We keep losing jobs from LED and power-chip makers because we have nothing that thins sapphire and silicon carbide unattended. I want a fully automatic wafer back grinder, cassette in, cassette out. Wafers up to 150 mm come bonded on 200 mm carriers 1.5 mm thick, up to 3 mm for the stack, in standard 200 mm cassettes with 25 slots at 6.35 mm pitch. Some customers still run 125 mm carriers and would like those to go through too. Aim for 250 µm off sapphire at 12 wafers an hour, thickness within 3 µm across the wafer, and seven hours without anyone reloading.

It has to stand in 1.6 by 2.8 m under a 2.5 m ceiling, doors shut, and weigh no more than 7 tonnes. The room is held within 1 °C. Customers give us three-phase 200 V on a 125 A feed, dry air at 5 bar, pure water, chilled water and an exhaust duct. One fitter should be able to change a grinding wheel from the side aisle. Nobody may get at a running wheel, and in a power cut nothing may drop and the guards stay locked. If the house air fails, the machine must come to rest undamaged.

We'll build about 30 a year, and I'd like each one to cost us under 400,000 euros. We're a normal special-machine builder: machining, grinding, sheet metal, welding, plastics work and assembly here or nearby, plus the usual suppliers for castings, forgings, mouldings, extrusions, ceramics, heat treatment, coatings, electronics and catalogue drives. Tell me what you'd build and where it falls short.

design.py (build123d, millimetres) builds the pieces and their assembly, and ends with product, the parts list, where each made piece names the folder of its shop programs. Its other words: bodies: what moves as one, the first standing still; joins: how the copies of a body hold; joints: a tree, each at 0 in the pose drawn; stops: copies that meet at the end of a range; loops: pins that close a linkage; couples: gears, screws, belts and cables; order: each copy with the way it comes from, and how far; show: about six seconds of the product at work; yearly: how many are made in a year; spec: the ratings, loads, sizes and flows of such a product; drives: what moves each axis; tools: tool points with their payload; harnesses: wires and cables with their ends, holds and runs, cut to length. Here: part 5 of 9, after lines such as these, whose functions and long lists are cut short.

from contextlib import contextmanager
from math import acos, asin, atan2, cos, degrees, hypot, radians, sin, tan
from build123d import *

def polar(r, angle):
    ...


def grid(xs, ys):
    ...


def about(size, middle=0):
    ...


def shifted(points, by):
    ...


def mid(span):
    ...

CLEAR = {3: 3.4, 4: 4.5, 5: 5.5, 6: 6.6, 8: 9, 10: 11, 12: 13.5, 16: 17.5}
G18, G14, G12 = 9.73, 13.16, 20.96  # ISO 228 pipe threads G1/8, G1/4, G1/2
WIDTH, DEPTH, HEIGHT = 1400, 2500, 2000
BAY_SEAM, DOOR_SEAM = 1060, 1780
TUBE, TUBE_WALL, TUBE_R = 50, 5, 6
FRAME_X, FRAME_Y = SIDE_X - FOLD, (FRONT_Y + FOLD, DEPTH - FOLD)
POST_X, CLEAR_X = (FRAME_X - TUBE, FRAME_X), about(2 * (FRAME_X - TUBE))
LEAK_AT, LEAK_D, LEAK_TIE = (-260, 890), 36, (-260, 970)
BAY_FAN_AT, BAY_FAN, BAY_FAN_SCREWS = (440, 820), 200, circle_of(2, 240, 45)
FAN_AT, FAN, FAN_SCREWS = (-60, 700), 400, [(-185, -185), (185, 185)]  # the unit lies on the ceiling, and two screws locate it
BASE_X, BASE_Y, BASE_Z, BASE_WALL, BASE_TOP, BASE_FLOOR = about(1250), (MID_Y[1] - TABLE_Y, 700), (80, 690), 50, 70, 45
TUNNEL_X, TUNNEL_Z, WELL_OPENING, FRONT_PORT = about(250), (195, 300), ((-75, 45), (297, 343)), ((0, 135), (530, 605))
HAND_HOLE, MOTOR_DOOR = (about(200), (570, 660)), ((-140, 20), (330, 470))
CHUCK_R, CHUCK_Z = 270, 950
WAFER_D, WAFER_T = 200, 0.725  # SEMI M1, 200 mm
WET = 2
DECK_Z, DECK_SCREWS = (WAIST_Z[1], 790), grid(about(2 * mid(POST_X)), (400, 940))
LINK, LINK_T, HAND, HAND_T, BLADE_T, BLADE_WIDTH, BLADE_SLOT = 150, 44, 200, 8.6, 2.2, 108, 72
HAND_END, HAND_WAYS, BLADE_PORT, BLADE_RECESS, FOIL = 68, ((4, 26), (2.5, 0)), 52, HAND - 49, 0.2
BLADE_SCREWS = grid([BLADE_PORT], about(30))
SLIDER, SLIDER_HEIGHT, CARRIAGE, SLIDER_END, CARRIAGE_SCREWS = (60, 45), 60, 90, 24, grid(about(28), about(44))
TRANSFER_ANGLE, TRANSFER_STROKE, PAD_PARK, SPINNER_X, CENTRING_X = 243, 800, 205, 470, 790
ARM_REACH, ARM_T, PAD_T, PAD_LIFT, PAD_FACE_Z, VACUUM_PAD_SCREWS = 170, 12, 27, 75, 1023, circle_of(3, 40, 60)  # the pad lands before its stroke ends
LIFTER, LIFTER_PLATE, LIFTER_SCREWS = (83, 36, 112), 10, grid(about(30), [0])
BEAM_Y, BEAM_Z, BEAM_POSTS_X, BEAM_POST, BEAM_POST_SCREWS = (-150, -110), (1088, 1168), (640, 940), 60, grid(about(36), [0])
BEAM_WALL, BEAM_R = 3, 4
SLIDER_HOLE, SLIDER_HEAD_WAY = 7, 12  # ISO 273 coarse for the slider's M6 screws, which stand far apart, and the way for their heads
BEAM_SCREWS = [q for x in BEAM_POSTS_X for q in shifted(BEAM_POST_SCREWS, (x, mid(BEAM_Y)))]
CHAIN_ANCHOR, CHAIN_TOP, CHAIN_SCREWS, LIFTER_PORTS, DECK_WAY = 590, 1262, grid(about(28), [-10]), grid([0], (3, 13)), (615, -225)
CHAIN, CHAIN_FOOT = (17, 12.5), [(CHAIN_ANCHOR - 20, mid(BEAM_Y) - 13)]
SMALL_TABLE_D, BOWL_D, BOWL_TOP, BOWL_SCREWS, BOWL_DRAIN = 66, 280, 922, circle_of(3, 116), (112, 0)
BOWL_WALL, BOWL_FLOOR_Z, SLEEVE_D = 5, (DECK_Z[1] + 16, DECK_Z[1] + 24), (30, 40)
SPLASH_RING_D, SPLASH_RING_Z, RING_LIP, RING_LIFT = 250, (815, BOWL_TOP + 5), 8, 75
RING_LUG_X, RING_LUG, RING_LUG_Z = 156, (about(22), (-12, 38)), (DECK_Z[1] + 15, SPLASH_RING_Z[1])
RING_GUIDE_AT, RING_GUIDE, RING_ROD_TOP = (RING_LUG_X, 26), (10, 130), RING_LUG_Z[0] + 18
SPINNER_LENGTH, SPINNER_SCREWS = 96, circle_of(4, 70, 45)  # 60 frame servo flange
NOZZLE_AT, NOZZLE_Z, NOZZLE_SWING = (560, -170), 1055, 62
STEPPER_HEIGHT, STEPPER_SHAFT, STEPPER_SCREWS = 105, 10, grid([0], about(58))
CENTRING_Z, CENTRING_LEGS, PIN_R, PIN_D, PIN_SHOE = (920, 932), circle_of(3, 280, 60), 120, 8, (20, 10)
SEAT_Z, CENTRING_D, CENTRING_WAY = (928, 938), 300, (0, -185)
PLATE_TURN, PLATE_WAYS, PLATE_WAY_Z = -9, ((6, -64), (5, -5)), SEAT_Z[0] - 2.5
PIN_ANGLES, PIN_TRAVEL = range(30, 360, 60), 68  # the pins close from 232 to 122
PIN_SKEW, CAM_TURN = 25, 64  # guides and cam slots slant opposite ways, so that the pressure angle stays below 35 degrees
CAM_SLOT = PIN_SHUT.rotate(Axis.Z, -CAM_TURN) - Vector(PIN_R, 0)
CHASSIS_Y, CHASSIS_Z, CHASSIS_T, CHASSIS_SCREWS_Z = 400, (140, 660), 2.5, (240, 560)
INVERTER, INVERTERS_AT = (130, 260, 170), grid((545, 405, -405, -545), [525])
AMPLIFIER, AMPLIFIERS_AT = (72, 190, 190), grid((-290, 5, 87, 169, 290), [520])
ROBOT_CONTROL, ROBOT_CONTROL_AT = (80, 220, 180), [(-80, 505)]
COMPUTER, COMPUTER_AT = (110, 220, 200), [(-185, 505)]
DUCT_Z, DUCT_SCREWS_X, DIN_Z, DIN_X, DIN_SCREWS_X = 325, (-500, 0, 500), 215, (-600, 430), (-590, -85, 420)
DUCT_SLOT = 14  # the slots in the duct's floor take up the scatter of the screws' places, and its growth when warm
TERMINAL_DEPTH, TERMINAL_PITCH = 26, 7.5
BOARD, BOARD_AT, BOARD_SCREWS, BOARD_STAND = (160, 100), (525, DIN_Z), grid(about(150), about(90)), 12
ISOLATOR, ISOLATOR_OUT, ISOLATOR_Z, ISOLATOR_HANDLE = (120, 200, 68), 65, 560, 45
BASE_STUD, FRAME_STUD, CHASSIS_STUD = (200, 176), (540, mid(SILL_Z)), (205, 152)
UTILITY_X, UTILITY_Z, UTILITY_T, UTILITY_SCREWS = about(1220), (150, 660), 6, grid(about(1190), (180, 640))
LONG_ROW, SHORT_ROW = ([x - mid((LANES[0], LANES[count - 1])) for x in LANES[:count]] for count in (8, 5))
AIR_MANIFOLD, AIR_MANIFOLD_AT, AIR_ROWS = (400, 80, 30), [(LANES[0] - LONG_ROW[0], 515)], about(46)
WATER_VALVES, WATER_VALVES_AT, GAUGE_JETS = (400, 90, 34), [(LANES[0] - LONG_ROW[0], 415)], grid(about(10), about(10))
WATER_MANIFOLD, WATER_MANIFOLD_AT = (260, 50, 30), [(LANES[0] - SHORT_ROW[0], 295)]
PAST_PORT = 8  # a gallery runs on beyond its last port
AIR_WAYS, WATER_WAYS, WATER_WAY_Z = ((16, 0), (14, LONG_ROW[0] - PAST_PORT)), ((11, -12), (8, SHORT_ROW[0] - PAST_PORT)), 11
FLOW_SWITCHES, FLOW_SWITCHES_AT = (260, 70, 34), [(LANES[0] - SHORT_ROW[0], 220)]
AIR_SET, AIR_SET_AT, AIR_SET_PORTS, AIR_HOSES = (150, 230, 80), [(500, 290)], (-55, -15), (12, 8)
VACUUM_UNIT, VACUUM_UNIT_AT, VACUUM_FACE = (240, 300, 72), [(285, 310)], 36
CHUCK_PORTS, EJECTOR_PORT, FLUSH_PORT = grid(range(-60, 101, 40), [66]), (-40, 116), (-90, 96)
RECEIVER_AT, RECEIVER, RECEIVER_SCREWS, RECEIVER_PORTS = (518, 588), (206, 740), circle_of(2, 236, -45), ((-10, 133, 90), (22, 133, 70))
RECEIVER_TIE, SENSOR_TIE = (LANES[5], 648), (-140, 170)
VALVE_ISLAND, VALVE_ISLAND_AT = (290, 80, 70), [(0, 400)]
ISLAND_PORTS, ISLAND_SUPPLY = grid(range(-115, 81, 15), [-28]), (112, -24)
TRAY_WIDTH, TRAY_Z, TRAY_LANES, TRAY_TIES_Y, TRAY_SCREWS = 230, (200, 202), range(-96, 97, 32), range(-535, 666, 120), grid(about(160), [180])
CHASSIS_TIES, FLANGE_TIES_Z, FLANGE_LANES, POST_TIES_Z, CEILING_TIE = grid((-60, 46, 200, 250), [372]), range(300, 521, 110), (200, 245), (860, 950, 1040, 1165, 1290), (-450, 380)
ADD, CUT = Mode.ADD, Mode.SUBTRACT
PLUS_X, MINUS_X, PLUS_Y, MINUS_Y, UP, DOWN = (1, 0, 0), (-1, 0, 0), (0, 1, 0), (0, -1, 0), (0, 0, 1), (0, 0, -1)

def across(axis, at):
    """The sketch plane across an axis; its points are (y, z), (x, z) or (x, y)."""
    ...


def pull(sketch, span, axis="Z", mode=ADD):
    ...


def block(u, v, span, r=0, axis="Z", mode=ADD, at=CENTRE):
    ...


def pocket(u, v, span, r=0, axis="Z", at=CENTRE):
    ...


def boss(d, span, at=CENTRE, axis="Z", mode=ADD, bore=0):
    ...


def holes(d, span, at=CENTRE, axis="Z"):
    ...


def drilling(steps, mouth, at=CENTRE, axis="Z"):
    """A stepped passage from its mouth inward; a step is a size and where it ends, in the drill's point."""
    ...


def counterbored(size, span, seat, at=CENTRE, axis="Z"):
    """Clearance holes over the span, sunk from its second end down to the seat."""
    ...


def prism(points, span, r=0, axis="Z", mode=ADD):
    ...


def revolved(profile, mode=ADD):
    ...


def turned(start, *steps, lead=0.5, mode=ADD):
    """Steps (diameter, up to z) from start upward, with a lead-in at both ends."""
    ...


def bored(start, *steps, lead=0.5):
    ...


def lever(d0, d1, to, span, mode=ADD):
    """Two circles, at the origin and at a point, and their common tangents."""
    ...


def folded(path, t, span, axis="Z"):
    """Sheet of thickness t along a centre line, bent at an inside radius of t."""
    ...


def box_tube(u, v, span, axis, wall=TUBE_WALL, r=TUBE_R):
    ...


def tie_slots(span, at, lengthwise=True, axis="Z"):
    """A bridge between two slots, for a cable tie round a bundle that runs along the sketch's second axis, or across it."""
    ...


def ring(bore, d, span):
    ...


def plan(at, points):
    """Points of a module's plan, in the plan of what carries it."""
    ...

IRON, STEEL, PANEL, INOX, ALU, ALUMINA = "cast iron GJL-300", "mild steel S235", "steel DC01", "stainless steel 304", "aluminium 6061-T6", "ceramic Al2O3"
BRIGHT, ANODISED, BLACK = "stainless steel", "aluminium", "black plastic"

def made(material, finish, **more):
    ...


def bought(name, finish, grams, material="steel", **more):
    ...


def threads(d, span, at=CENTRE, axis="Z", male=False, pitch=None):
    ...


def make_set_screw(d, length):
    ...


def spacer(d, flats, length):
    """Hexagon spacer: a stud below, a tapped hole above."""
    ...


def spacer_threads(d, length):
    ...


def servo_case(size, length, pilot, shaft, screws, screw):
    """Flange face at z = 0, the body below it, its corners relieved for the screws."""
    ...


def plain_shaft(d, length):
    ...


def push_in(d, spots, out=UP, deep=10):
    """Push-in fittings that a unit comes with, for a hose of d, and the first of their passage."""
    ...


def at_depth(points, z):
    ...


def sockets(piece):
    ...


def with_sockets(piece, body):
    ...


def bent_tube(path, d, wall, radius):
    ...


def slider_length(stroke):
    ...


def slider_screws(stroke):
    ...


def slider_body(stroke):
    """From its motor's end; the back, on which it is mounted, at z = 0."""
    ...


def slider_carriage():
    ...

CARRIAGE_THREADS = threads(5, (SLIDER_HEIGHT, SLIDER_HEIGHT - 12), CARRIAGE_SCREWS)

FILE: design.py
@made(ALUMINA, "#ece8d8 plastic")
def make_robot_blade():
    half = [(40, 24), (100, 24), (HAND - 55, BLADE_WIDTH / 2), (HAND + 55, BLADE_WIDTH / 2)]
    with BuildPart() as p:
        prism(half + [(x, -y) for x, y in reversed(half)], (0, BLADE_T), 6)
        pocket((HAND - BLADE_SLOT / 2, 2 * HAND), about(BLADE_SLOT), (0, BLADE_T), BLADE_SLOT / 2 - 1)
        pocket(about(18, BLADE_RECESS), about(36), (BLADE_T - 0.4, BLADE_T), 8)  # suction recess, which a carrier of 125 still covers
        pocket((BLADE_PORT - 3, BLADE_RECESS + 3), about(5), (0, 0.9), 2)  # its channel, closed by the foil
        holes(2.5, (0, BLADE_T), [(BLADE_RECESS, 0)])
        holes(CLEAR[3], (0, BLADE_T), BLADE_SCREWS)
    return p.part


@made(INOX, BRIGHT)
def make_blade_foil():
    with BuildPart() as p:
        block((40, BLADE_RECESS + 12), about(46), (-FOIL, 0), 6)
        holes(CLEAR[3], (-FOIL, 0), BLADE_SCREWS + [(BLADE_PORT, 0)])
    return p.part


# ---------------------------------------------------------------- transfer

TRANSFER_SLIDER = "sealed ball screw linear actuator 60, stroke 800, lead 20, servo motor 200 V 200 W"
PAD_RANGE = about(TRANSFER_STROKE, CENTRING_X / 2)
BEAM_X = about(slider_length(TRANSFER_STROKE), mid(PAD_RANGE) + ARM_REACH)


@bought(TRANSFER_SLIDER, ANODISED, 5600, "aluminium", threads=threads(6, (0, 14), slider_screws(TRANSFER_STROKE)))
def make_transfer_slider():
    return slider_body(TRANSFER_STROKE)


@bought(TRANSFER_SLIDER, "steel", 400, threads=CARRIAGE_THREADS)
def make_transfer_carriage():
    return slider_carriage()


@made(INOX, BRIGHT)
def make_transfer_beam():
    slider = shifted(slider_screws(TRANSFER_STROKE), (BEAM_X[0], mid(BEAM_Z)))
    with BuildPart() as p:
        box_tube(BEAM_Y, BEAM_Z, BEAM_X, "X", BEAM_WALL, BEAM_R)
        holes(SLIDER_HOLE, BEAM_Y, slider, "Y")
        holes(SLIDER_HEAD_WAY, (BEAM_Y[0], mid(BEAM_Y)), slider, "Y")
        counterbored(8, BEAM_Z, BEAM_Z[0] + BEAM_WALL, BEAM_SCREWS)
        holes(6, (mid(BEAM_Z), BEAM_Z[1]), grid([CHAIN_ANCHOR], about(15, mid(BEAM_Y))))  # for the tie at the energy chain's fixed end
        holes(4, (mid(BEAM_Z), BEAM_Z[1]), CHAIN_FOOT)
    return p.part


@made(ALU, ANODISED)
def make_beam_post():
    low, top = DECK_Z[1], BEAM_Z[0]
    with BuildPart() as p:
        block(about(BEAM_POST), about(BEAM_Y[1] - BEAM_Y[0]), (low, top))
        for span in ((low, low + 24), (top - 24, top)):
            holes(8, span, BEAM_POST_SCREWS)
    return p.part


PAD_LIFTER = "guided air cylinder, bore 20, stroke 75, with end lock and two end switches on one lead"
LIFTER_MIDDLE = mid(BEAM_Z) - PAD_FACE_Z - PAD_T - ARM_T
LIFTER_RODS = grid(about(58), [0])
LIFTER_TOP = LIFTER_PLATE + LIFTER[2]


@bought(PAD_LIFTER, ANODISED, 750, "aluminium", threads=threads(5, (LIFTER_TOP, LIFTER_TOP - 10), CHAIN_SCREWS))
def make_pad_cylinder():
    wide, deep, high = LIFTER
    with BuildPart() as p:
        block(about(wide), about(deep), (LIFTER_PLATE, LIFTER_PLATE + high), 2)
        holes(12.1, (0, LIFTER_PLATE + high), LIFTER_RODS)
        bored(LIFTER_PLATE, (10.1, 20), (20, 30 + PAD_LIFT), lead=0)
        holes(5, (LIFTER_TOP - 10, LIFTER_TOP), CHAIN_SCREWS)
        push_in(4, at_depth(LIFTER_PORTS, LIFTER_TOP))
        holes(2.5, (20, LIFTER_TOP), LIFTER_PORTS)
        holes(2, (0, LIFTER_PORTS[1][1]), [(0, 21.5)], "Y")
        counterbored(5, about(deep), deep / 2 - 6, shifted(CARRIAGE_SCREWS, (0, LIFTER_MIDDLE)), "Y")
        sockets("Pad cylinder")
    return p.part


@bought(PAD_LIFTER, "steel", 420, threads=threads(5, (0, LIFTER_PLATE), LIFTER_SCREWS))
def make_pad_cylinder_rods():
    with BuildPart() as p:
        block(about(LIFTER[0] - 2), about(30), (0, LIFTER_PLATE), 2)
        boss(12, (0, LIFTER_PLATE + LIFTER[2]), LIFTER_RODS)
        turned(0, (10, 20 + PAD_LIFT), (19.9, 30 + PAD_LIFT), lead=0)
        holes(5, (0, LIFTER_PLATE), LIFTER_SCREWS)
    return p.part


LIFTER_AT = (ARM_REACH, BEAM_Y[1] + SLIDER_HEIGHT + LIFTER[1] / 2)


@made(ALU, ANODISED)
def make_transfer_arm():
    with BuildPart() as p:
        lever(60, 52, LIFTER_AT, (0, ARM_T))
        holes(CLEAR[5], (0, ARM_T), VACUUM_PAD_SCREWS + shifted(LIFTER_SCREWS, LIFTER_AT))
        holes(G18, (0, ARM_T))
    return p.part


@made(INOX, BRIGHT)
def make_chain_bracket():
    """From the pad cylinder's top over the beam, to the energy chain's moving end."""
    top, lane = CHAIN_TOP - PAD_FACE_Z - PAD_T - ARM_T - LIFTER_TOP, mid(BEAM_Y) - LIFTER_AT[1]
    with BuildPart() as p:
        folded([(-2.5, WET / 2), (-30, WET / 2), (-30, top + WET / 2), (lane - 18, top + WET / 2)], WET, about(44), "X")
        holes(CLEAR[5], (0, WET), CHAIN_SCREWS)
        tie_slots((top, top + WET), [(0, lane)], False)
        tie_slots(about(WET, -30), [(0, top - 20)], False, "Y")
    return p.part


CHAIN_BIGHT, CHAIN_R = (PAD_PARK + PAD_RANGE[0]) / 2 + ARM_REACH - 20, (CHAIN_TOP - BEAM_Z[1]) / 2


@bought("energy chain 10 x 12 inside, radius 40, pitch 20, with end pieces", BLACK, 70, "PA6-GF30")
def make_energy_chain():
    (wide, high), middle = CHAIN, BEAM_Z[1] + CHAIN_R
    ends = CHAIN_ANCHOR - 8, PAD_PARK + ARM_REACH - 8
    with BuildPart() as p:
        for wall, across_links, mode in ((0, wide, ADD), (1.25, wide - 5, CUT)):
            with BuildSketch(across("Y", mid(BEAM_Y) - across_links / 2)) as side:
                with Locations((CHAIN_BIGHT, middle)):
                    Circle(CHAIN_R - wall)
                    Circle(CHAIN_R - high + wall, mode=CUT)
                    Rectangle(CHAIN_R, 2 * CHAIN_R, align=(Align.MIN, Align.CENTER), mode=CUT)
                for end, z in zip(ends, about(2 * CHAIN_R - high, middle)):
                    with Locations((mid((CHAIN_BIGHT, end)), z)):
                        Rectangle(end - CHAIN_BIGHT, high - 2 * wall)
            pull(side, about(across_links), "Y", mode)
        pocket(about(10), about(wide - 5), (BEAM_Z[1], CHAIN_TOP), at=grid(range(ends[0] - 10, int(CHAIN_BIGHT), -20), [mid(BEAM_Y)]))  # between the links' bars
        block(about(14), about(10), (BEAM_Z[1], BEAM_Z[1] + 2), at=CHAIN_FOOT)
        holes(CLEAR[4], (BEAM_Z[1], BEAM_Z[1] + 2), CHAIN_FOOT)
    return p.part


def suction_face(z, rings, into):
    """Ring grooves in a face, joined by a cross."""
    for d in rings:
        boss(d, (z, z + into), bore=d - 6, mode=CUT)
    pocket(about(rings[-1] - 3), about(3), (z, z + into))
    pocket(about(3), about(rings[-1] - 3), (z, z + into))


@made("acetal (POM)", "white plastic")
def make_transfer_pad():
    with BuildPart() as p:
        revolved([(0, 0), (WAFER_D / 2 - 2, 0), (WAFER_D / 2 - 2, 8), (30, PAD_T - 8), (30, PAD_T), (0, PAD_T)])
        suction_face(0, (40, 68, 94), 1)
        holes(4, (0, PAD_T))
        holes(5, (PAD_T - 17, PAD_T), VACUUM_PAD_SCREWS)
    return p.part


# ---------------------------------------------------------------- spinner and centring table

SPINNER_MOTOR = "hollow-shaft AC servo motor 200 V 200 W, 60 frame, with vacuum union"
SEAT_THREAD, SEAT_FLOOR = SEAT_Z[::-1], SEAT_Z[0] - 4.5


@bought(SPINNER_MOTOR, "black paint", 900)
def make_spinner_motor_case():
    with BuildPart() as p:
        add(servo_case(60, SPINNER_LENGTH, 50, 14, SPINNER_SCREWS, 5))
        holes(5, (10 - SPINNER_LENGTH, 0))
        push_in(4, [(0, 0, -SPINNER_LENGTH)], DOWN)
        sockets("Spinner motor case")
    return p.part


@bought(SPINNER_MOTOR, "steel", 85)
def make_spinner_motor_shaft():
    return ring(5, 14, (-39.9, 45))


@made("stainless steel 303", BRIGHT, threads=threads(16, SEAT_THREAD, pitch=1.5))
def make_spinner_shaft():
    low = DECK_Z[1] + 2
    with BuildPart() as p:
        turned(low, (28, SEAT_Z[1]))
        bored(low, (14, DECK_Z[0] + 47), (11, SEAT_FLOOR), (16, SEAT_Z[1]))
        holes(5, (0, 14), [(0, low + 10)], "X")
    return p.part


@made("PEEK", "#b9a888 plastic", threads=threads(16, (SEAT_Z[1] - 2.5, SEAT_Z[0]), male=True, pitch=1.5))
def make_suction_table():
    with BuildPart() as p:
        turned(SEAT_Z[0], (16, SEAT_Z[1] - 2.5), (13.6, SEAT_Z[1]), (SMALL_TABLE_D, CHUCK_Z), lead=1)
        suction_face(CHUCK_Z, (32, 58), -1)
        holes(5, (SEAT_Z[0], CHUCK_Z))
    return p.part


@made("PVC", "grey plastic")
def make_bowl_floor():
    """Falls outward to the drain; wall and sleeve stand in its rebates."""
    low, (rim, crown), r, (bore, sleeve) = DECK_Z[1], BOWL_FLOOR_Z, BOWL_D / 2, (d / 2 for d in SLEEVE_D)
    with BuildPart() as p:
        revolved([(bore, low), (r, low), (r, rim - 5), (r - BOWL_WALL - 0.1, rim - 5), (r - BOWL_WALL - 0.1, rim), (BOWL_DRAIN[0] - 15, rim), (sleeve + 8, crown),
                  (sleeve + 0.1, crown), (sleeve + 0.1, rim), (bore, rim)])
        holes(5, (low, low + 14), BOWL_SCREWS)
        holes(G12, (low, rim), [BOWL_DRAIN])
    return p.part


@made("PVC", "grey plastic")
def make_bowl_wall():
    return ring(BOWL_D - 2 * BOWL_WALL, BOWL_D, (BOWL_FLOOR_Z[0] - 5, BOWL_TOP))


@made("PVC", "grey plastic")
def make_bowl_sleeve():
    return ring(*SLEEVE_D, (BOWL_FLOOR_Z[0], SEAT_Z[1] - 4))


@made("PVC", "grey plastic")
def make_splash_ring():
    """Hangs inside the bowl, 10 clear of its wall; raised, it still reaches 32 below the rim, and drains into the bowl."""
    return ring(SPLASH_RING_D - 2 * BOWL_WALL, SPLASH_RING_D, SPLASH_RING_Z)


@made("PVC", "grey plastic")
def make_ring_lip():
    """Its ear reaches over the bowl's rim to the lug."""
    (_, end), (left, right) = RING_LUG
    with BuildPart() as p:
        with BuildSketch(across("Z", SPLASH_RING_Z[1])) as lip:
            Circle(SPLASH_RING_D / 2)
            with Locations((0, left)):
                Rectangle(RING_LUG_X + end, right - left, align=Align.MIN)
            fillet(lip.vertices(), 4)
            Circle(WAFER_D / 2 + 12, mode=CUT)
        extrude(amount=RING_LIP)
    return p.part


@made("PVC", "grey plastic")
def make_ring_lug():
    with BuildPart() as p:
        block(*RING_LUG, RING_LUG_Z, at=[(RING_LUG_X, 0)])
        holes(8, (RING_LUG_Z[0], RING_ROD_TOP + 6), [(RING_LUG_X, 0)])
        holes(RING_GUIDE[0] + 0.2, RING_LUG_Z, [RING_GUIDE_AT])
    return p.part


@bought("guide shaft 10 x 130, stainless, with a stud M8 and spanner flats", BRIGHT, 85, "stainless steel", threads=threads(8, (0, -12), male=True))
def make_ring_guide():
    with BuildPart() as p:
        turned(-12, (8, 0), RING_GUIDE)
        pocket(about(2), about(RING_GUIDE[0]), (3, 11), at=grid(about(RING_GUIDE[0]), [0]))
    return p.part


RING_CYLINDER, RING_BARREL, RING_PORTS_Z = "air cylinder ISO 6432, bore 20, stroke 75, with two end switches on one lead", 27, (-RING_LIFT - 48, -14)


@bought(RING_CYLINDER, BRIGHT, 190, "stainless steel", threads=threads(22, (0, 18), male=True, pitch=1.5))
def make_ring_cylinder():
    with BuildPart() as p:
        turned(-RING_LIFT - 60, (RING_BARREL, 0), (22, 18))
        bored(RING_PORTS_Z[0] - 4, (8, -RING_LIFT - 35), (20, -20), (12, RING_PORTS_Z[1] + 4), (8.1, 18), lead=0)
        push_in(4, [(0, RING_BARREL / 2, z) for z in RING_PORTS_Z], PLUS_Y, RING_BARREL / 2)
        sockets("Ring cylinder")
    return p.part


@bought(RING_CYLINDER, "chrome", 70, threads=threads(8, [z - DECK_Z[0] for z in (RING_LUG_Z[0], RING_ROD_TOP)], male=True))
def make_ring_cylinder_rod():
    with BuildPart() as p:
        turned(-RING_LIFT - 35, (19.9, -RING_LIFT - 20), (8, RING_ROD_TOP - DECK_Z[0]), lead=0)
    return p.part


STEPPER = "closed-loop stepper motor 42 with multi-turn absolute encoder, planetary gearbox 10:1 and foot flange, 24 V 15 W, IP65"
STEPPER_TOP = DECK_Z[1] + STEPPER_HEIGHT


@bought(STEPPER, "black paint", 680)
def make_stepper_case():
    with BuildPart() as p:
        block(about(42), about(72), (0, 6), 5)
        block(about(42), about(42), (0, 60), 5)
        boss(40, (60, STEPPER_HEIGHT))
        holes(STEPPER_SHAFT + 0.1, (STEPPER_HEIGHT - 40, STEPPER_HEIGHT))
        holes(CLEAR[5], (0, 6), STEPPER_SCREWS)
        sockets("Stepper case")
    return p.part


@bought(STEPPER, "steel", 35)
def make_stepper_shaft():
    return plain_shaft(STEPPER_SHAFT, 20)


NOZZLE_REACH = hypot(NOZZLE_AT[0] - SPINNER_X, NOZZLE_AT[1])
NOZZLE_TUBE = [(6, 0, NOZZLE_Z), (NOZZLE_REACH, 0, NOZZLE_Z), (NOZZLE_REACH, 0, NOZZLE_Z - 32)], 8, 1, 16


@made(INOX, BRIGHT)
def make_nozzle_post():
    with BuildPart() as p:
        turned(STEPPER_TOP + 2, (22, NOZZLE_Z + 18))
        holes(STEPPER_SHAFT, (STEPPER_TOP, STEPPER_TOP + 20))
        holes(5, (0, 11), [(0, STEPPER_TOP + 7)], "X")
        bored(NOZZLE_Z - 3, (6, NOZZLE_Z + 9), (G18, NOZZLE_Z + 18), lead=0)
        holes(6, (0, 11), [(0, NOZZLE_Z)], "X")
        holes(8, (6, 11), [(0, NOZZLE_Z)], "X")
    return p.part


@made(INOX, BRIGHT)
def make_nozzle_tube():
    return bent_tube(*NOZZLE_TUBE)


@bought("spray nozzle with non-drip check valve, socket for a tube of 8", "grey plastic", 4, "PVC")
def make_nozzle_tip():
    with BuildPart() as p:
        turned(-10, (8, -6), (14, 8))
        bored(-10, (2, -6), (6, 0), (8.05, 8), lead=0)
    return p.part


@made(ALU, ANODISED, threads=threads(16, SEAT_THREAD, pitch=1.5))
def make_centring_plate():
    with BuildPart() as p:
        boss(CENTRING_D, CENTRING_Z)
        boss(36, (CENTRING_Z[1], SEAT_Z[1]))
        holes(16, (SEAT_FLOOR, SEAT_Z[1]))
        drilling(PLATE_WAYS, -CENTRING_D / 2, [(0, PLATE_WAY_Z)], "Y")  # the vacuum passes between two of the pins' slots
        holes(7, (-CENTRING_D / 2, 15 - CENTRING_D / 2), [(0, PLATE_WAY_Z)], "Y")
        with BuildSketch(across("Z", CENTRING_Z[0])) as slots:
            with PolarLocations(PIN_R, len(PIN_ANGLES), PIN_ANGLES[0] - PLATE_TURN), Locations(polar(-PIN_TRAVEL / 2, -PIN_SKEW)):
                SlotOverall(PIN_TRAVEL + PIN_SHOE[0], PIN_SHOE[1], -PIN_SKEW)
        pull(slots, CENTRING_Z, mode=CUT)
        counterbored(6, CENTRING_Z, CENTRING_Z[1] - 7, plan(Rot(0, 0, -PLATE_TURN), CENTRING_LEGS))
    return p.part


@bought("hexagon spacer M6 x 130, male-female, stainless", BRIGHT, 85, "stainless steel", threads=spacer_threads(6, CENTRING_Z[0] - DECK_Z[1]))
def make_centring_leg():
    return spacer(6, 10, CENTRING_Z[0] - DECK_Z[1])


CAM_Z = (CENTRING_Z[0] - 13, CENTRING_Z[0] - 5)


@made(ALU, ANODISED)
def make_centring_cam():
    with BuildPart() as p:
        turned(STEPPER_TOP + 2, (22, CAM_Z[0]), (2 * PIN_R + 16, CAM_Z[1]))
        bored(STEPPER_TOP + 2, (STEPPER_SHAFT, CAM_Z[1]))
        holes(5, (0, 11), [(0, STEPPER_TOP + 7)], "X")
        with BuildSketch(across("Z", CAM_Z[0])) as slots:
            with PolarLocations(PIN_R, len(PIN_ANGLES), PIN_ANGLES[0]), Locations(CAM_SLOT / 2):
                SlotCenterToCenter(CAM_SLOT.length + 2, PIN_D + 0.2, degrees(atan2(CAM_SLOT.Y, CAM_SLOT.X)))
        pull(slots, CAM_Z, mode=CUT)
    return p.part


@made("acetal (POM)", "white plastic")
def make_centring_pin():
    with BuildPart() as p:
        boss(PIN_D, (CAM_Z[0], CHUCK_Z + 6))
        block(about(PIN_SHOE[0]), about(18), (CAM_Z[1] + 0.1, CENTRING_Z[0] - 0.1), 3)
        with BuildSketch(across("Z", CENTRING_Z[0] - 0.1)):
            SlotOverall(PIN_SHOE[0], PIN_SHOE[1] - 0.1)
        extrude(amount=CENTRING_Z[1] - CENTRING_Z[0])
    return p.part


# ---------------------------------------------------------------- electrics and utilities


@bought("fan filter unit 400 x 400, HEPA H14, fan 24 V 45 W", ANODISED, 6500, "aluminium", threads=threads(5, (0, 12), FAN_SCREWS))
def make_filter_fan():
    with BuildPart() as p:
        block(about(FAN), about(FAN), (0, 140), 4)
        boss(240, (140, 165), bore=220)
        pocket(about(FAN - 60), about(FAN - 60), (0, 6))
        holes(5, (0, 12), FAN_SCREWS)
        sockets("Filter fan")
    return p.part


@bought("axial fan 200 x 200 x 60 with finger guard, 24 V 40 W", BLACK, 1100, "PBT-GF30")
def make_bay_fan():
    with BuildPart() as p:
        block(about(BAY_FAN), about(BAY_FAN), (0, 5), 8)
        boss(BAY_FAN - 4, (0, 60))
        holes(BAY_FAN - 16, (0, 56))
        for d in range(104, BAY_FAN - 15, 20):
            boss(d, (56, 60), bore=d - 14, mode=CUT)
        boss(84, (2, 60))  # the impeller's blades are left out
        block(about(BAY_FAN - 8), about(6), (52, 60))
        block(about(6), about(BAY_FAN - 8), (52, 60))
        holes(CLEAR[3], (0, 5), BAY_FAN_SCREWS)
        sockets("Bay fan")
    return p.part


@bought("optical leak sensor 36, 24 V 0.4 W, in a PVC foot for adhesive fixing", "#e9e6dc plastic", 25, "PVC")
def make_leak_sensor():
    """One on the floor pan, under the spinner's drain and the water hoses, and one in the drip tray."""
    with BuildPart() as p:
        turned(0, (LEAK_D, 12), (20, 15))
        pocket(about(LEAK_D), about(10), (0, 1))  # draws the water under the prism
        sockets("Leak sensor")
    return p.part


def ear_screws(size):
    return grid([0], about(size[1] - 14)) if size[1] > size[0] else grid(about(size[0] - 14), [0])


def screws_of(size, spots):
    return [q for at in spots for q in shifted(ear_screws(size), at)]


def eared_plate(size):
    block(about(size[0]), about(size[1]), (0, 3), 3)
    holes(CLEAR[5], (0, 3), ear_screws(size))


def cased_unit(piece):
    """A drive or controller on two screws, with its vents and sockets."""
    size = wide, high, deep = WALL_UNITS[piece][0]
    with BuildPart() as p:
        eared_plate(size)
        block(about(wide), about(high - 30), (0, deep), 3)
        pocket(about(wide - 24), about(4), (deep - 2, deep), at=grid([0], range(high // 2 - 80, high // 2 - 25, 10)))
        if size == INVERTER:
            pocket(about(wide - 16), (high / 2 - 85, high / 2), (deep - 30, deep))  # the motor's terminals
            pocket(about(6), about(high), (40, 100), at=grid(range(-56, 57, 8), [0]))  # heat sink
        sockets(piece)
    return p.part


WALL_UNITS = {"Spindle inverter": (INVERTER, INVERTERS_AT), "Servo amplifier": (AMPLIFIER, AMPLIFIERS_AT),
              "Robot controller": (ROBOT_CONTROL, ROBOT_CONTROL_AT), "Computer": (COMPUTER, COMPUTER_AT)}
UTILITY_UNITS = {"Air set": (AIR_SET, AIR_SET_AT), "Water valves": (WATER_VALVES, WATER_VALVES_AT), "Flow switches": (FLOW_SWITCHES, FLOW_SWITCHES_AT),
                 "Vacuum unit": (VACUUM_UNIT, VACUUM_UNIT_AT)}
MANIFOLDS = {"Air manifold": (AIR_MANIFOLD, AIR_MANIFOLD_AT), "Water manifold": (WATER_MANIFOLD, WATER_MANIFOLD_AT)}
AIR_TIES = shifted(grid(range(340, 89, -125), AIR_ROWS), (0, AIR_MANIFOLD_AT[0][1]))
VALVE_ROW, COOLING_ROW, AIR_OUTLETS = -22, 11, (LONG_ROW[:6] + LONG_ROW[7:], LONG_ROW[:4])
# The air manifold's galleries: the end that each opens at, its row, its drilling and its hose
AIR_GALLERIES = ((1, AIR_ROWS[0], [(14, LONG_ROW[4] - PAST_PORT)], 12), (-1, AIR_ROWS[0], [(14, LONG_ROW[3] + PAST_PORT)], 12), (1, AIR_ROWS[1], AIR_WAYS, 8))


@made("galvanised steel DX51D", "zinc steel")
def make_drive_chassis():
    x, back, reach = CLEAR_X[1] - CHASSIS_T / 2, (-CHASSIS_T, 0), CHASSIS_Y - FRAME_Y[0] - TUBE / 2
    left = (CLEAR_X[0], CLEAR_X[0] + CHASSIS_T)
    with BuildPart() as p:
        folded([(-x, reach + 15), (-x, mid(back)), (x, mid(back)), (x, reach + 15)], CHASSIS_T, CHASSIS_Z, "Y")
        holes(CLEAR[6], CLEAR_X, grid(CHASSIS_SCREWS_Z, [reach]), "X")
        holes(5, back, [q for unit in WALL_UNITS.values() for q in screws_of(*unit)] + grid(DUCT_SCREWS_X, [DUCT_Z]) + grid(DIN_SCREWS_X, [DIN_Z]))
        holes(3, back, shifted(BOARD_SCREWS, BOARD_AT))
        holes(6, back, [CHASSIS_STUD])
        holes(5, left, [(ISOLATOR_Z + y, ISOLATOR_OUT) for _, y in ear_screws(ISOLATOR)], "X")
        pocket(about(64, DUCT_Z), about(28, TERMINAL_DEPTH + 4), left, 13, "X")  # the wires from the isolator
        pocket(about(110, DIN_Z + 5), (20, 170), left, 10, "X")  # the switchgear behind the console is reached from the left
        pocket(about(660), about(76, CHASSIS_Z[1]), back, 15)  # the motor cables pass over this edge
        tie_slots(back, CHASSIS_TIES)
        tie_slots(CLEAR_X, grid(FLANGE_TIES_Z, FLANGE_LANES), False, "X")
    return p.part


@bought("spindle inverter, three-phase 200 V, 7.5 kW, with built-in braking resistor for 37 kJ, braking through a power cut, safe stop 1, heat sink and its own fan", "#3a3d42 plastic", 3800, "aluminium")
def make_spindle_inverter():
    return cased_unit("Spindle inverter")


@bought("three-axis servo amplifier 200 V, 3 x 750 W, two-channel safe torque off, brake outputs fed from outside", "#d9d9d4 plastic", 1900, "PC-ABS")
def make_servo_amplifier():
    return cased_unit("Servo amplifier")


@bought("motion controller with two powered CAN lines and two closed-loop stepper drivers, 24 V 160 W", "#d9d9d4 plastic", 1600, "aluminium")
def make_robot_controller():
    return cased_unit("Robot controller")


@bought("fanless industrial computer 24 V 60 W", "black paint", 3400, "aluminium")
def make_computer():
    return cased_unit("Computer")


@bought("slotted wiring duct 50 x 60, 1200 long", "grey plastic", 600, "PVC")
def make_wiring_duct():
    with BuildPart() as p:
        block(about(1200), about(50), (0, 60))
        pocket(about(1200), about(46), (2, 60))
        pocket(about(12), about(50), (6, 60), at=grid(range(-560, 561, 40), [0]))
        for side in (-1, 1):  # fingers are broken out where wires enter
            fingers = [x for x in range(-580, 581, 40) if any(abs(x - way) < 26 for way in duct_ways[side])]
            pocket(about(40), (0, 25 * side), (6, 60), at=grid(fingers, [0]))
        with BuildSketch() as slots:
            with Locations(*grid(DUCT_SCREWS_X, [0])):
                SlotOverall(DUCT_SLOT, CLEAR[5])
        pull(slots, (0, 2), mode=CUT)
    return p.part


@bought("top-hat rail EN 60715, 35 x 7.5", "zinc steel", 290)
def make_din_rail():
    half = [(13.5, 0), (13.5, 6.5), (17.5, 6.5), (17.5, 7.5), (12.5, 7.5), (12.5, 1)]
    with BuildPart() as p:
        prism(half + [(-y, z) for y, z in reversed(half)], DIN_X, axis="X")
        holes(CLEAR[5], (0, 1), grid(DIN_SCREWS_X, [0]))
    return p.part


def rail_unit(wide, high, deep, poles):
    """A device that clips on the rail, with a row of terminals above and below."""
    with BuildPart() as p:
        block(about(wide), about(high), (4, 0.7 * deep))
        block(about(wide), about(high / 2), (4, deep))
        prism([(-18, 4), (-16.9, 6.5), (-17.55, 6.5), (-17.55, 7.5), (17.55, 7.5), (17.55, 6.5), (16.9, 6.5), (18, 4)], about(wide), axis="X", mode=CUT)
        holes(4.5, (0.7 * deep - 6, 0.7 * deep), grid([wide * ((k + 0.5) / poles - 0.5) for k in range(poles)], about(0.75 * high)))
    return p.part


RAIL_UNITS = {"Control breaker": (36, 90, 76, 2), "Feed terminals": (81, 90, 78, 3), "Contactor": (70, 100, 130, 3), "Branch breaker": (54, 90, 76, 3),
              "Power supply": (82, 124, 130, 8), "Terminal strip": (150, 60, 50, 18), "Earth terminals": (150, 60, 50, 12), "Safety relay": (90, 100, 115, 12)}
BRANCHES, BUSBAR_FEED = 5, 18
RAIL_ROW = ["Control breaker", "Feed terminals", *["Contactor"] * 2, *["Branch breaker"] * BRANCHES, "Power supply", "Terminal strip", "Earth terminals", "Safety relay"]


@bought("circuit breaker, two poles, 6 A", "#d9d9d4 plastic", 240, "PA6")
def make_control_breaker():
    return rail_unit(*RAIL_UNITS["Control breaker"])


def busbar_pins(breakers, mode):
    """Each lies under a terminal's screw, which clamps it."""
    wide, high, _, poles = RAIL_UNITS["Branch breaker"]
    spots = grid([k * (wide + 1) + (pole - 1) * wide / poles for k in range(breakers) for pole in range(poles)], [-high / 2])
    block(about(4), (0, 14), about(2, TERMINAL_DEPTH), mode=mode, at=spots)


@bought("insulated comb busbar, three phases, 125 A, with feed terminals", "grey plastic", 260, "copper")
def make_comb_busbar():
    """From the middle of the first branch breaker; its pins stand in the breakers' lower terminals."""
    wide, high, _, _ = RAIL_UNITS["Branch breaker"]
    with BuildPart() as p:
        block((-wide / 2, (BRANCHES - 0.5) * (wide + 1) - 0.5), (-high / 2 - 12, -high / 2), about(20, TERMINAL_DEPTH))
        block(about(wide, wide + 1), (-high / 2 - BUSBAR_FEED, -high / 2), about(30, TERMINAL_DEPTH), 1)
        busbar_pins(BRANCHES, ADD)
    return p.part


@bought("rail earth terminal blocks, 12 ways, to 25 mm2", "#9cc32f plastic", 520, "PA6")
def make_earth_terminals():
    return rail_unit(*RAIL_UNITS["Earth terminals"])


@bought("rail distribution terminals, three poles, 160 A, to 50 mm2", "grey plastic", 480, "PA6")
def make_feed_terminals():
    return rail_unit(*RAIL_UNITS["Feed terminals"])


@bought("contactor, three poles, 140 A, coil 24 V", "#3a3d42 plastic", 1500, "PA6")
def make_contactor():
    return rail_unit(*RAIL_UNITS["Contactor"])


@bought("circuit breaker, three poles, 32 A", "#d9d9d4 plastic", 360, "PA6")
def make_branch_breaker():
    with BuildPart() as p:
        add(rail_unit(*RAIL_UNITS["Branch breaker"]))
        busbar_pins(1, CUT)
    return p.part


@bought("rail power supply 200 V to 24 V 20 A, with a lasting reserve to 25 A under 40 C", ANODISED, 1200, "aluminium")
def make_power_supply():
    return rail_unit(*RAIL_UNITS["Power supply"])


@bought("two-channel safety relay for seven switches, with off-delayed contactor and lock outputs and a safety contact of 8 A, 24 V 4 W", "#f2cf1d plastic", 300, "PA6")
def make_safety_relay():
    return with_sockets("Safety relay", rail_unit(*RAIL_UNITS["Safety relay"]))


@bought("rail terminal blocks for 24 V, nine bridged pairs, each with a fuse", "grey plastic", 350, "PA6")
def make_terminal_strip():
    return rail_unit(*RAIL_UNITS["Terminal strip"])


# The board's Micro-Fit sockets: their middles, and their nets from pin 1 on
BOARD_SOCKETS = {
    "J1": ((-58, 38), ["VIN", "GND", "SAFE", "GND"]),
    "J2": ((-30, 38), ["BUS_A", "BUS_B"]),
    "J3": ((-58, -38), ["+24V_VALVES", "GND", "BUS_A", "BUS_B"]),
    "J4": ((-28, -38), ["+24V_SENSORS", "GND", "BUS_A", "BUS_B"] * 4),
    "J5": ((12, -38), ["+24V_PANEL", "RED", "AMBER", "GREEN", "+24V_PANEL", "BUZZER", "+24V_PANEL", "LAMP", "+24V_PANEL", "POWER"]),
    "J6": ((52, -38), [net for k in range(1, 5) for net in ("+24V_SENSORS", "GND", f"CASSETTE{k}")]),
}


@made("FR4", "green plastic")
def make_interface_board():
    with BuildPart() as p:
        block(*map(about, BOARD), (0, 1.6), 2)
        holes(3.2, (0, 1.6), BOARD_SCREWS)
    return p.part


@bought("hexagon spacer M3 x 12, male-female, brass", "brass", 2, "brass", threads=spacer_threads(3, BOARD_STAND))
def make_board_spacer():
    return spacer(3, 5.5, BOARD_STAND)


@made("aluminium 5052-H32", ANODISED)
def make_utility_plate():
    with BuildPart() as p:
        block(UTILITY_X, UTILITY_Z, (-UTILITY_T, 0), 5)
        holes(CLEAR[6], (-UTILITY_T, 0), UTILITY_SCREWS)
        holes(5, (-UTILITY_T, 0), [q for unit in (*UTILITY_UNITS.values(), *MANIFOLDS.values()) for q in screws_of(*unit)])
        pocket(TUNNEL_X, (TRAY_Z[0], TUNNEL_Z[1]), (-UTILITY_T, 0), 6)
        pocket([-x for x in MOTOR_DOOR[0]], MOTOR_DOOR[1], (-UTILITY_T, 0), 20)
        for side in about(16):
            holes(7, (-UTILITY_T, 0), shifted(AIR_TIES, (0, side)) + shifted([RECEIVER_TIE, SENSOR_TIE], (side, 0)))  # for cable ties
    return p.part


@made(INOX, BRIGHT)
def make_hose_tray():
    """Runs through the base; its rear end lies in the utility plate."""
    x, z, front = TRAY_WIDTH / 2, mid(TRAY_Z), BASE_Y[0] - WET / 2
    with BuildPart() as p:
        folded([(-x, z + 25), (-x, z), (x, z), (x, z + 25)], WET, (front + 12, BASE_Y[1] + UTILITY_T + 4), "Y")
        folded([(front, TRAY_SCREWS[0][1] - 12), (front, z), (front + 20, z)], WET, about(TRAY_WIDTH - 30), "X")
        holes(CLEAR[5], about(WET, front), TRAY_SCREWS, "Y")
        tie_slots(TRAY_Z, grid(TRAY_LANES, TRAY_TIES_Y))
    return p.part

@bought("air filter, mist separator, regulator G1/2 and precision regulator G1/4, with pressure switch 24 V, on a bracket", "#d9d9d4 paint", 2200, "aluminium")
def make_air_set():
    wide, _, deep = AIR_SET
    with BuildPart() as p:
        eared_plate(AIR_SET)
        block(about(wide), (15, 60), (0, deep - 10), 4)
        boss(44, (-90, 15), grid((0, 50), [deep / 2]), "Y")
        boss(32, (0, deep + 10), grid(AIR_SET_PORTS, [37.5]))  # the regulators' knobs
        holes(G12, (deep - 26, deep), [(50, 37.5)])  # from the works' air main
        for x, d in zip(AIR_SET_PORTS, AIR_HOSES):
            push_in(d, [(x, 60, AIR_MANIFOLD[2] / 2)], PLUS_Y)
        sockets("Air set")
    return p.part


@bought("upright air receiver 20 l, 16 bar, with check valve at its inlet, safety valve and drain cock", BRIGHT, 10200, "stainless steel")
def make_air_receiver():
    """Feeds only the spindles' bushes, and keeps them afloat until the wheels stand."""
    (d, high), (inlet, outlet) = RECEIVER, RECEIVER_PORTS
    with BuildPart() as p:
        boss(d, (20, high))
        fillet(p.edges().filter_by(GeomType.CIRCLE), 40)
        boss(d - 40, (0, 40), bore=d - 46)
        for at in RECEIVER_SCREWS:
            lever(60, 36, at, (0, 5))
        holes(CLEAR[10], (0, 5), RECEIVER_SCREWS)
        turned(high - 1, (20, high + 45))
        block((inlet[0], outlet[0] + 16), (d / 2 - 20, outlet[1] + 14), (outlet[2], inlet[2] + 20), 3)
        push_in(8, [inlet], MINUS_X)
        push_in(12, [outlet], DOWN)
    return p.part


@bought("solenoid valve island, ten valve outlets, two regulator plates and four vacuum ejectors with switches and valves that keep their position without power, four sensor sockets, RS-485, 24 V 12 W", "#d9d9d4 plastic", 2300, "aluminium")
def make_valve_island():
    wide, high, deep = VALVE_ISLAND
    with BuildPart() as p:
        eared_plate(VALVE_ISLAND)
        block(about(wide - 30), about(high), (0, deep / 2))
        block(about(14), (-12, high / 2), (0, deep), at=[(x, 0) for x, _ in ISLAND_PORTS])
        push_in(4, at_depth(ISLAND_PORTS[:12] + ISLAND_PORTS[13:], deep / 2))
        push_in(6, at_depth(ISLAND_PORTS[12:13], deep / 2))
        push_in(8, at_depth([ISLAND_SUPPLY], deep / 2))
        sockets("Valve island")
    return p.part


@bought("solenoid valve manifold for pure water, eight stations with needle valves, RS-485, 24 V 24 W", "#d9d9d4 plastic", 2600, "PPS-GF40")
def make_water_valves():
    wide, high, deep = WATER_VALVES
    with BuildPart() as p:
        eared_plate(WATER_VALVES)
        block(about(wide - 30), (-high / 2, 0), (0, deep))
        block(about(30), (0, high / 2 - 4), (0, deep - 2), at=grid(LONG_ROW, [0]))  # coils
        push_in(8, at_depth(grid(LONG_ROW[:4] + LONG_ROW[7:], [VALVE_ROW]), deep))
        push_in(6, at_depth(grid(LONG_ROW[4:6], [VALVE_ROW]), deep))
        push_in(4, at_depth(shifted(GAUGE_JETS, (LONG_ROW[6], VALVE_ROW)), deep))
        holes(G12, (-high / 2, 14 - high / 2), [(mid(LONG_ROW[5:7]), deep / 2)], "Y")
        sockets("Water valves")
    return p.part


@bought("return manifold with four flow switches, 0.5 to 4 l/min, one sensor input, RS-485, 24 V 4 W", "#d9d9d4 plastic", 1300, "PPS-GF40")
def make_flow_switches():
    wide, high, deep = FLOW_SWITCHES
    with BuildPart() as p:
        eared_plate(FLOW_SWITCHES)
        block(about(wide - 30), about(high), (0, deep))
        block(about(34), (4 - high / 2, -6), (0, deep + 12), 2, at=grid(SHORT_ROW[:4], [0]))  # displays
        push_in(8, at_depth(grid(SHORT_ROW[:4], [COOLING_ROW]), deep))
        holes(G12, (deep - 16, deep), [(SHORT_ROW[4], COOLING_ROW)])  # back to the chiller
        sockets("Flow switches")
    return p.part


@bought("multi-stage ejector vacuum unit, -80 kPa, with water separator and five suction and back-flush valves that keep their position without power, with switches, RS-485, 24 V 15 W", "#9aa3ab paint", 5200, "aluminium")
def make_vacuum_unit():
    wide, high, deep = VACUUM_UNIT
    with BuildPart() as p:
        eared_plate(VACUUM_UNIT)
        block(about(wide), (20, high / 2 - 18), (0, VACUUM_FACE), 4)
        block(about(wide), (20, 40), (0, deep), 4)
        boss(deep - 8, (40 - high / 2, 20), grid((-78, 0, 78), [deep / 2 + 2]), "Y")
        push_in(8, at_depth([*CHUCK_PORTS, EJECTOR_PORT, FLUSH_PORT], VACUUM_FACE))
        push_in(8, [(-78, 40 - high / 2, deep / 2 + 2)], MINUS_Y)  # the separator's drain
        sockets("Vacuum unit")
    return p.part


ISOLATOR_INLET = (-ISOLATOR[0] / 2 - 24, 0, 26)


@bought("enclosed main isolator: earth-leakage circuit breaker, three poles, 200 V 125 A, with lockable rotary handle", "#c4182a plastic", 2100, "PC")
def make_main_isolator():
    wide, high, deep = ISOLATOR
    with BuildPart() as p:
        eared_plate(ISOLATOR)
        block(about(wide), about(high - 30), (0, deep - 16), 6)
        boss(64, (0, deep - 12), [(0, ISOLATOR_HANDLE)])
        block(about(14), about(60, ISOLATOR_HANDLE), (0, deep), 4)
        boss(48, (ISOLATOR_INLET[0], 0), [ISOLATOR_INLET[1:]], "X")  # the mains cable's gland
    return p.part


@made("stainless steel 316", BRIGHT)
def make_water_manifold():
    """Shares the chiller's water among the four jackets."""
    wide, high, deep = WATER_MANIFOLD
    with BuildPart() as p:
        block(about(wide), about(high), (0, deep))
        drilling(WATER_WAYS, wide / 2, [(COOLING_ROW, WATER_WAY_Z)], "X")
        holes(G14, (wide / 2 - 16, wide / 2), [(COOLING_ROW, WATER_WAY_Z)], "X")
        holes(G14, (12, deep), grid(SHORT_ROW[:4], [COOLING_ROW]))
        holes(G12, (WATER_WAY_Z, deep), [(SHORT_ROW[4], COOLING_ROW)])
        holes(CLEAR[5], (0, deep), ear_screws(WATER_MANIFOLD))
    return p.part


@bought("hexagon socket plug G1/4, DIN 906, stainless, with sealant", BRIGHT, 8, "stainless steel", threads=threads(G14, (0, -10), male=True))
def make_manifold_plug():
    return make_set_screw(G14, 10)


@made(ALU, ANODISED)
def make_air_manifold():
    """Three galleries: 5 bar from the air set and from the receiver below, and the counterbalances' pressure above."""
    wide, high, deep = AIR_MANIFOLD
    with BuildPart() as p:
        block(about(wide), about(high), (0, deep))
        for side, y, steps, _ in AIR_GALLERIES:
            drilling(steps, side * wide / 2, [(y, deep / 2)], "X")
            holes(G12, (side * wide / 2, side * (wide / 2 - 18)), [(y, deep / 2)], "X")
        for y, outlets in zip(AIR_ROWS, AIR_OUTLETS):
            holes(G14, (deep / 2, deep), grid(outlets, [y]))
        holes(CLEAR[5], (0, deep), ear_screws(AIR_MANIFOLD))
    return p.part


# ---------------------------------------------------------------- places, bodies, joins and order

places, bodies, joins, order = {}, {"frame": []}, [], []
joints, stops, couples, loops, drives, tools = [], [], [], [], [], []
benches, ports = [order], {}
LEFT_OUT, FRONT_OUT, BETWEEN_RAILS, UNDER_RAILS = (-WIDTH, 0, 0), (0, -BAY_SEAM, 0), 420, 220


def point(at, *local):
    return [round(v, 4) for v in (at * Pos(*local)).position]


def heading(at, way):
    return [round(v, 6) for v in (at * Pos(*way)).position - at.position]


def place(piece, at, body):
    places.setdefault(piece, []).append(at)
    name = f"{piece}-{len(places[piece])}"
    bodies.setdefault(body, []).append(name)
    return name


def step(names, at, way, travel):
    """One step of the order; way is a direction, a list of moves from the place outward, or how a belt is laid."""
    if not benches[-1]:
        how = {}
    elif isinstance(way, str):
        how = {"in_place": way}
    elif isinstance(way, list):
        how = {"path": [heading(at, move) for move in way]}
    else:
        how = {"from": heading(at, way), "travel": travel}
    benches[-1].append({"put": names, **how})


def fit(piece, at, way=UP, travel=100, body="frame", **joined):
    """Puts one copy at its place, coming from a way in its own coordinates, and joins it: weld=other, press=[others]."""
    name = place(piece, at, body)
    step([name], at, way, travel)
    for kind, others in joined.items():
        joins.extend([name, other, kind] for other in ([others] if isinstance(others, str) else others))
    return name


def fit_unit(parts, at, way=UP, travel=100):
    """Puts the parts of one bought unit in one step; each is (piece, body) or (piece, body, its place in the unit)."""
    names = [place(piece, at * own[0] if own else at, body) for piece, body, *own in parts]
    step(names, at, way, travel)
    return names
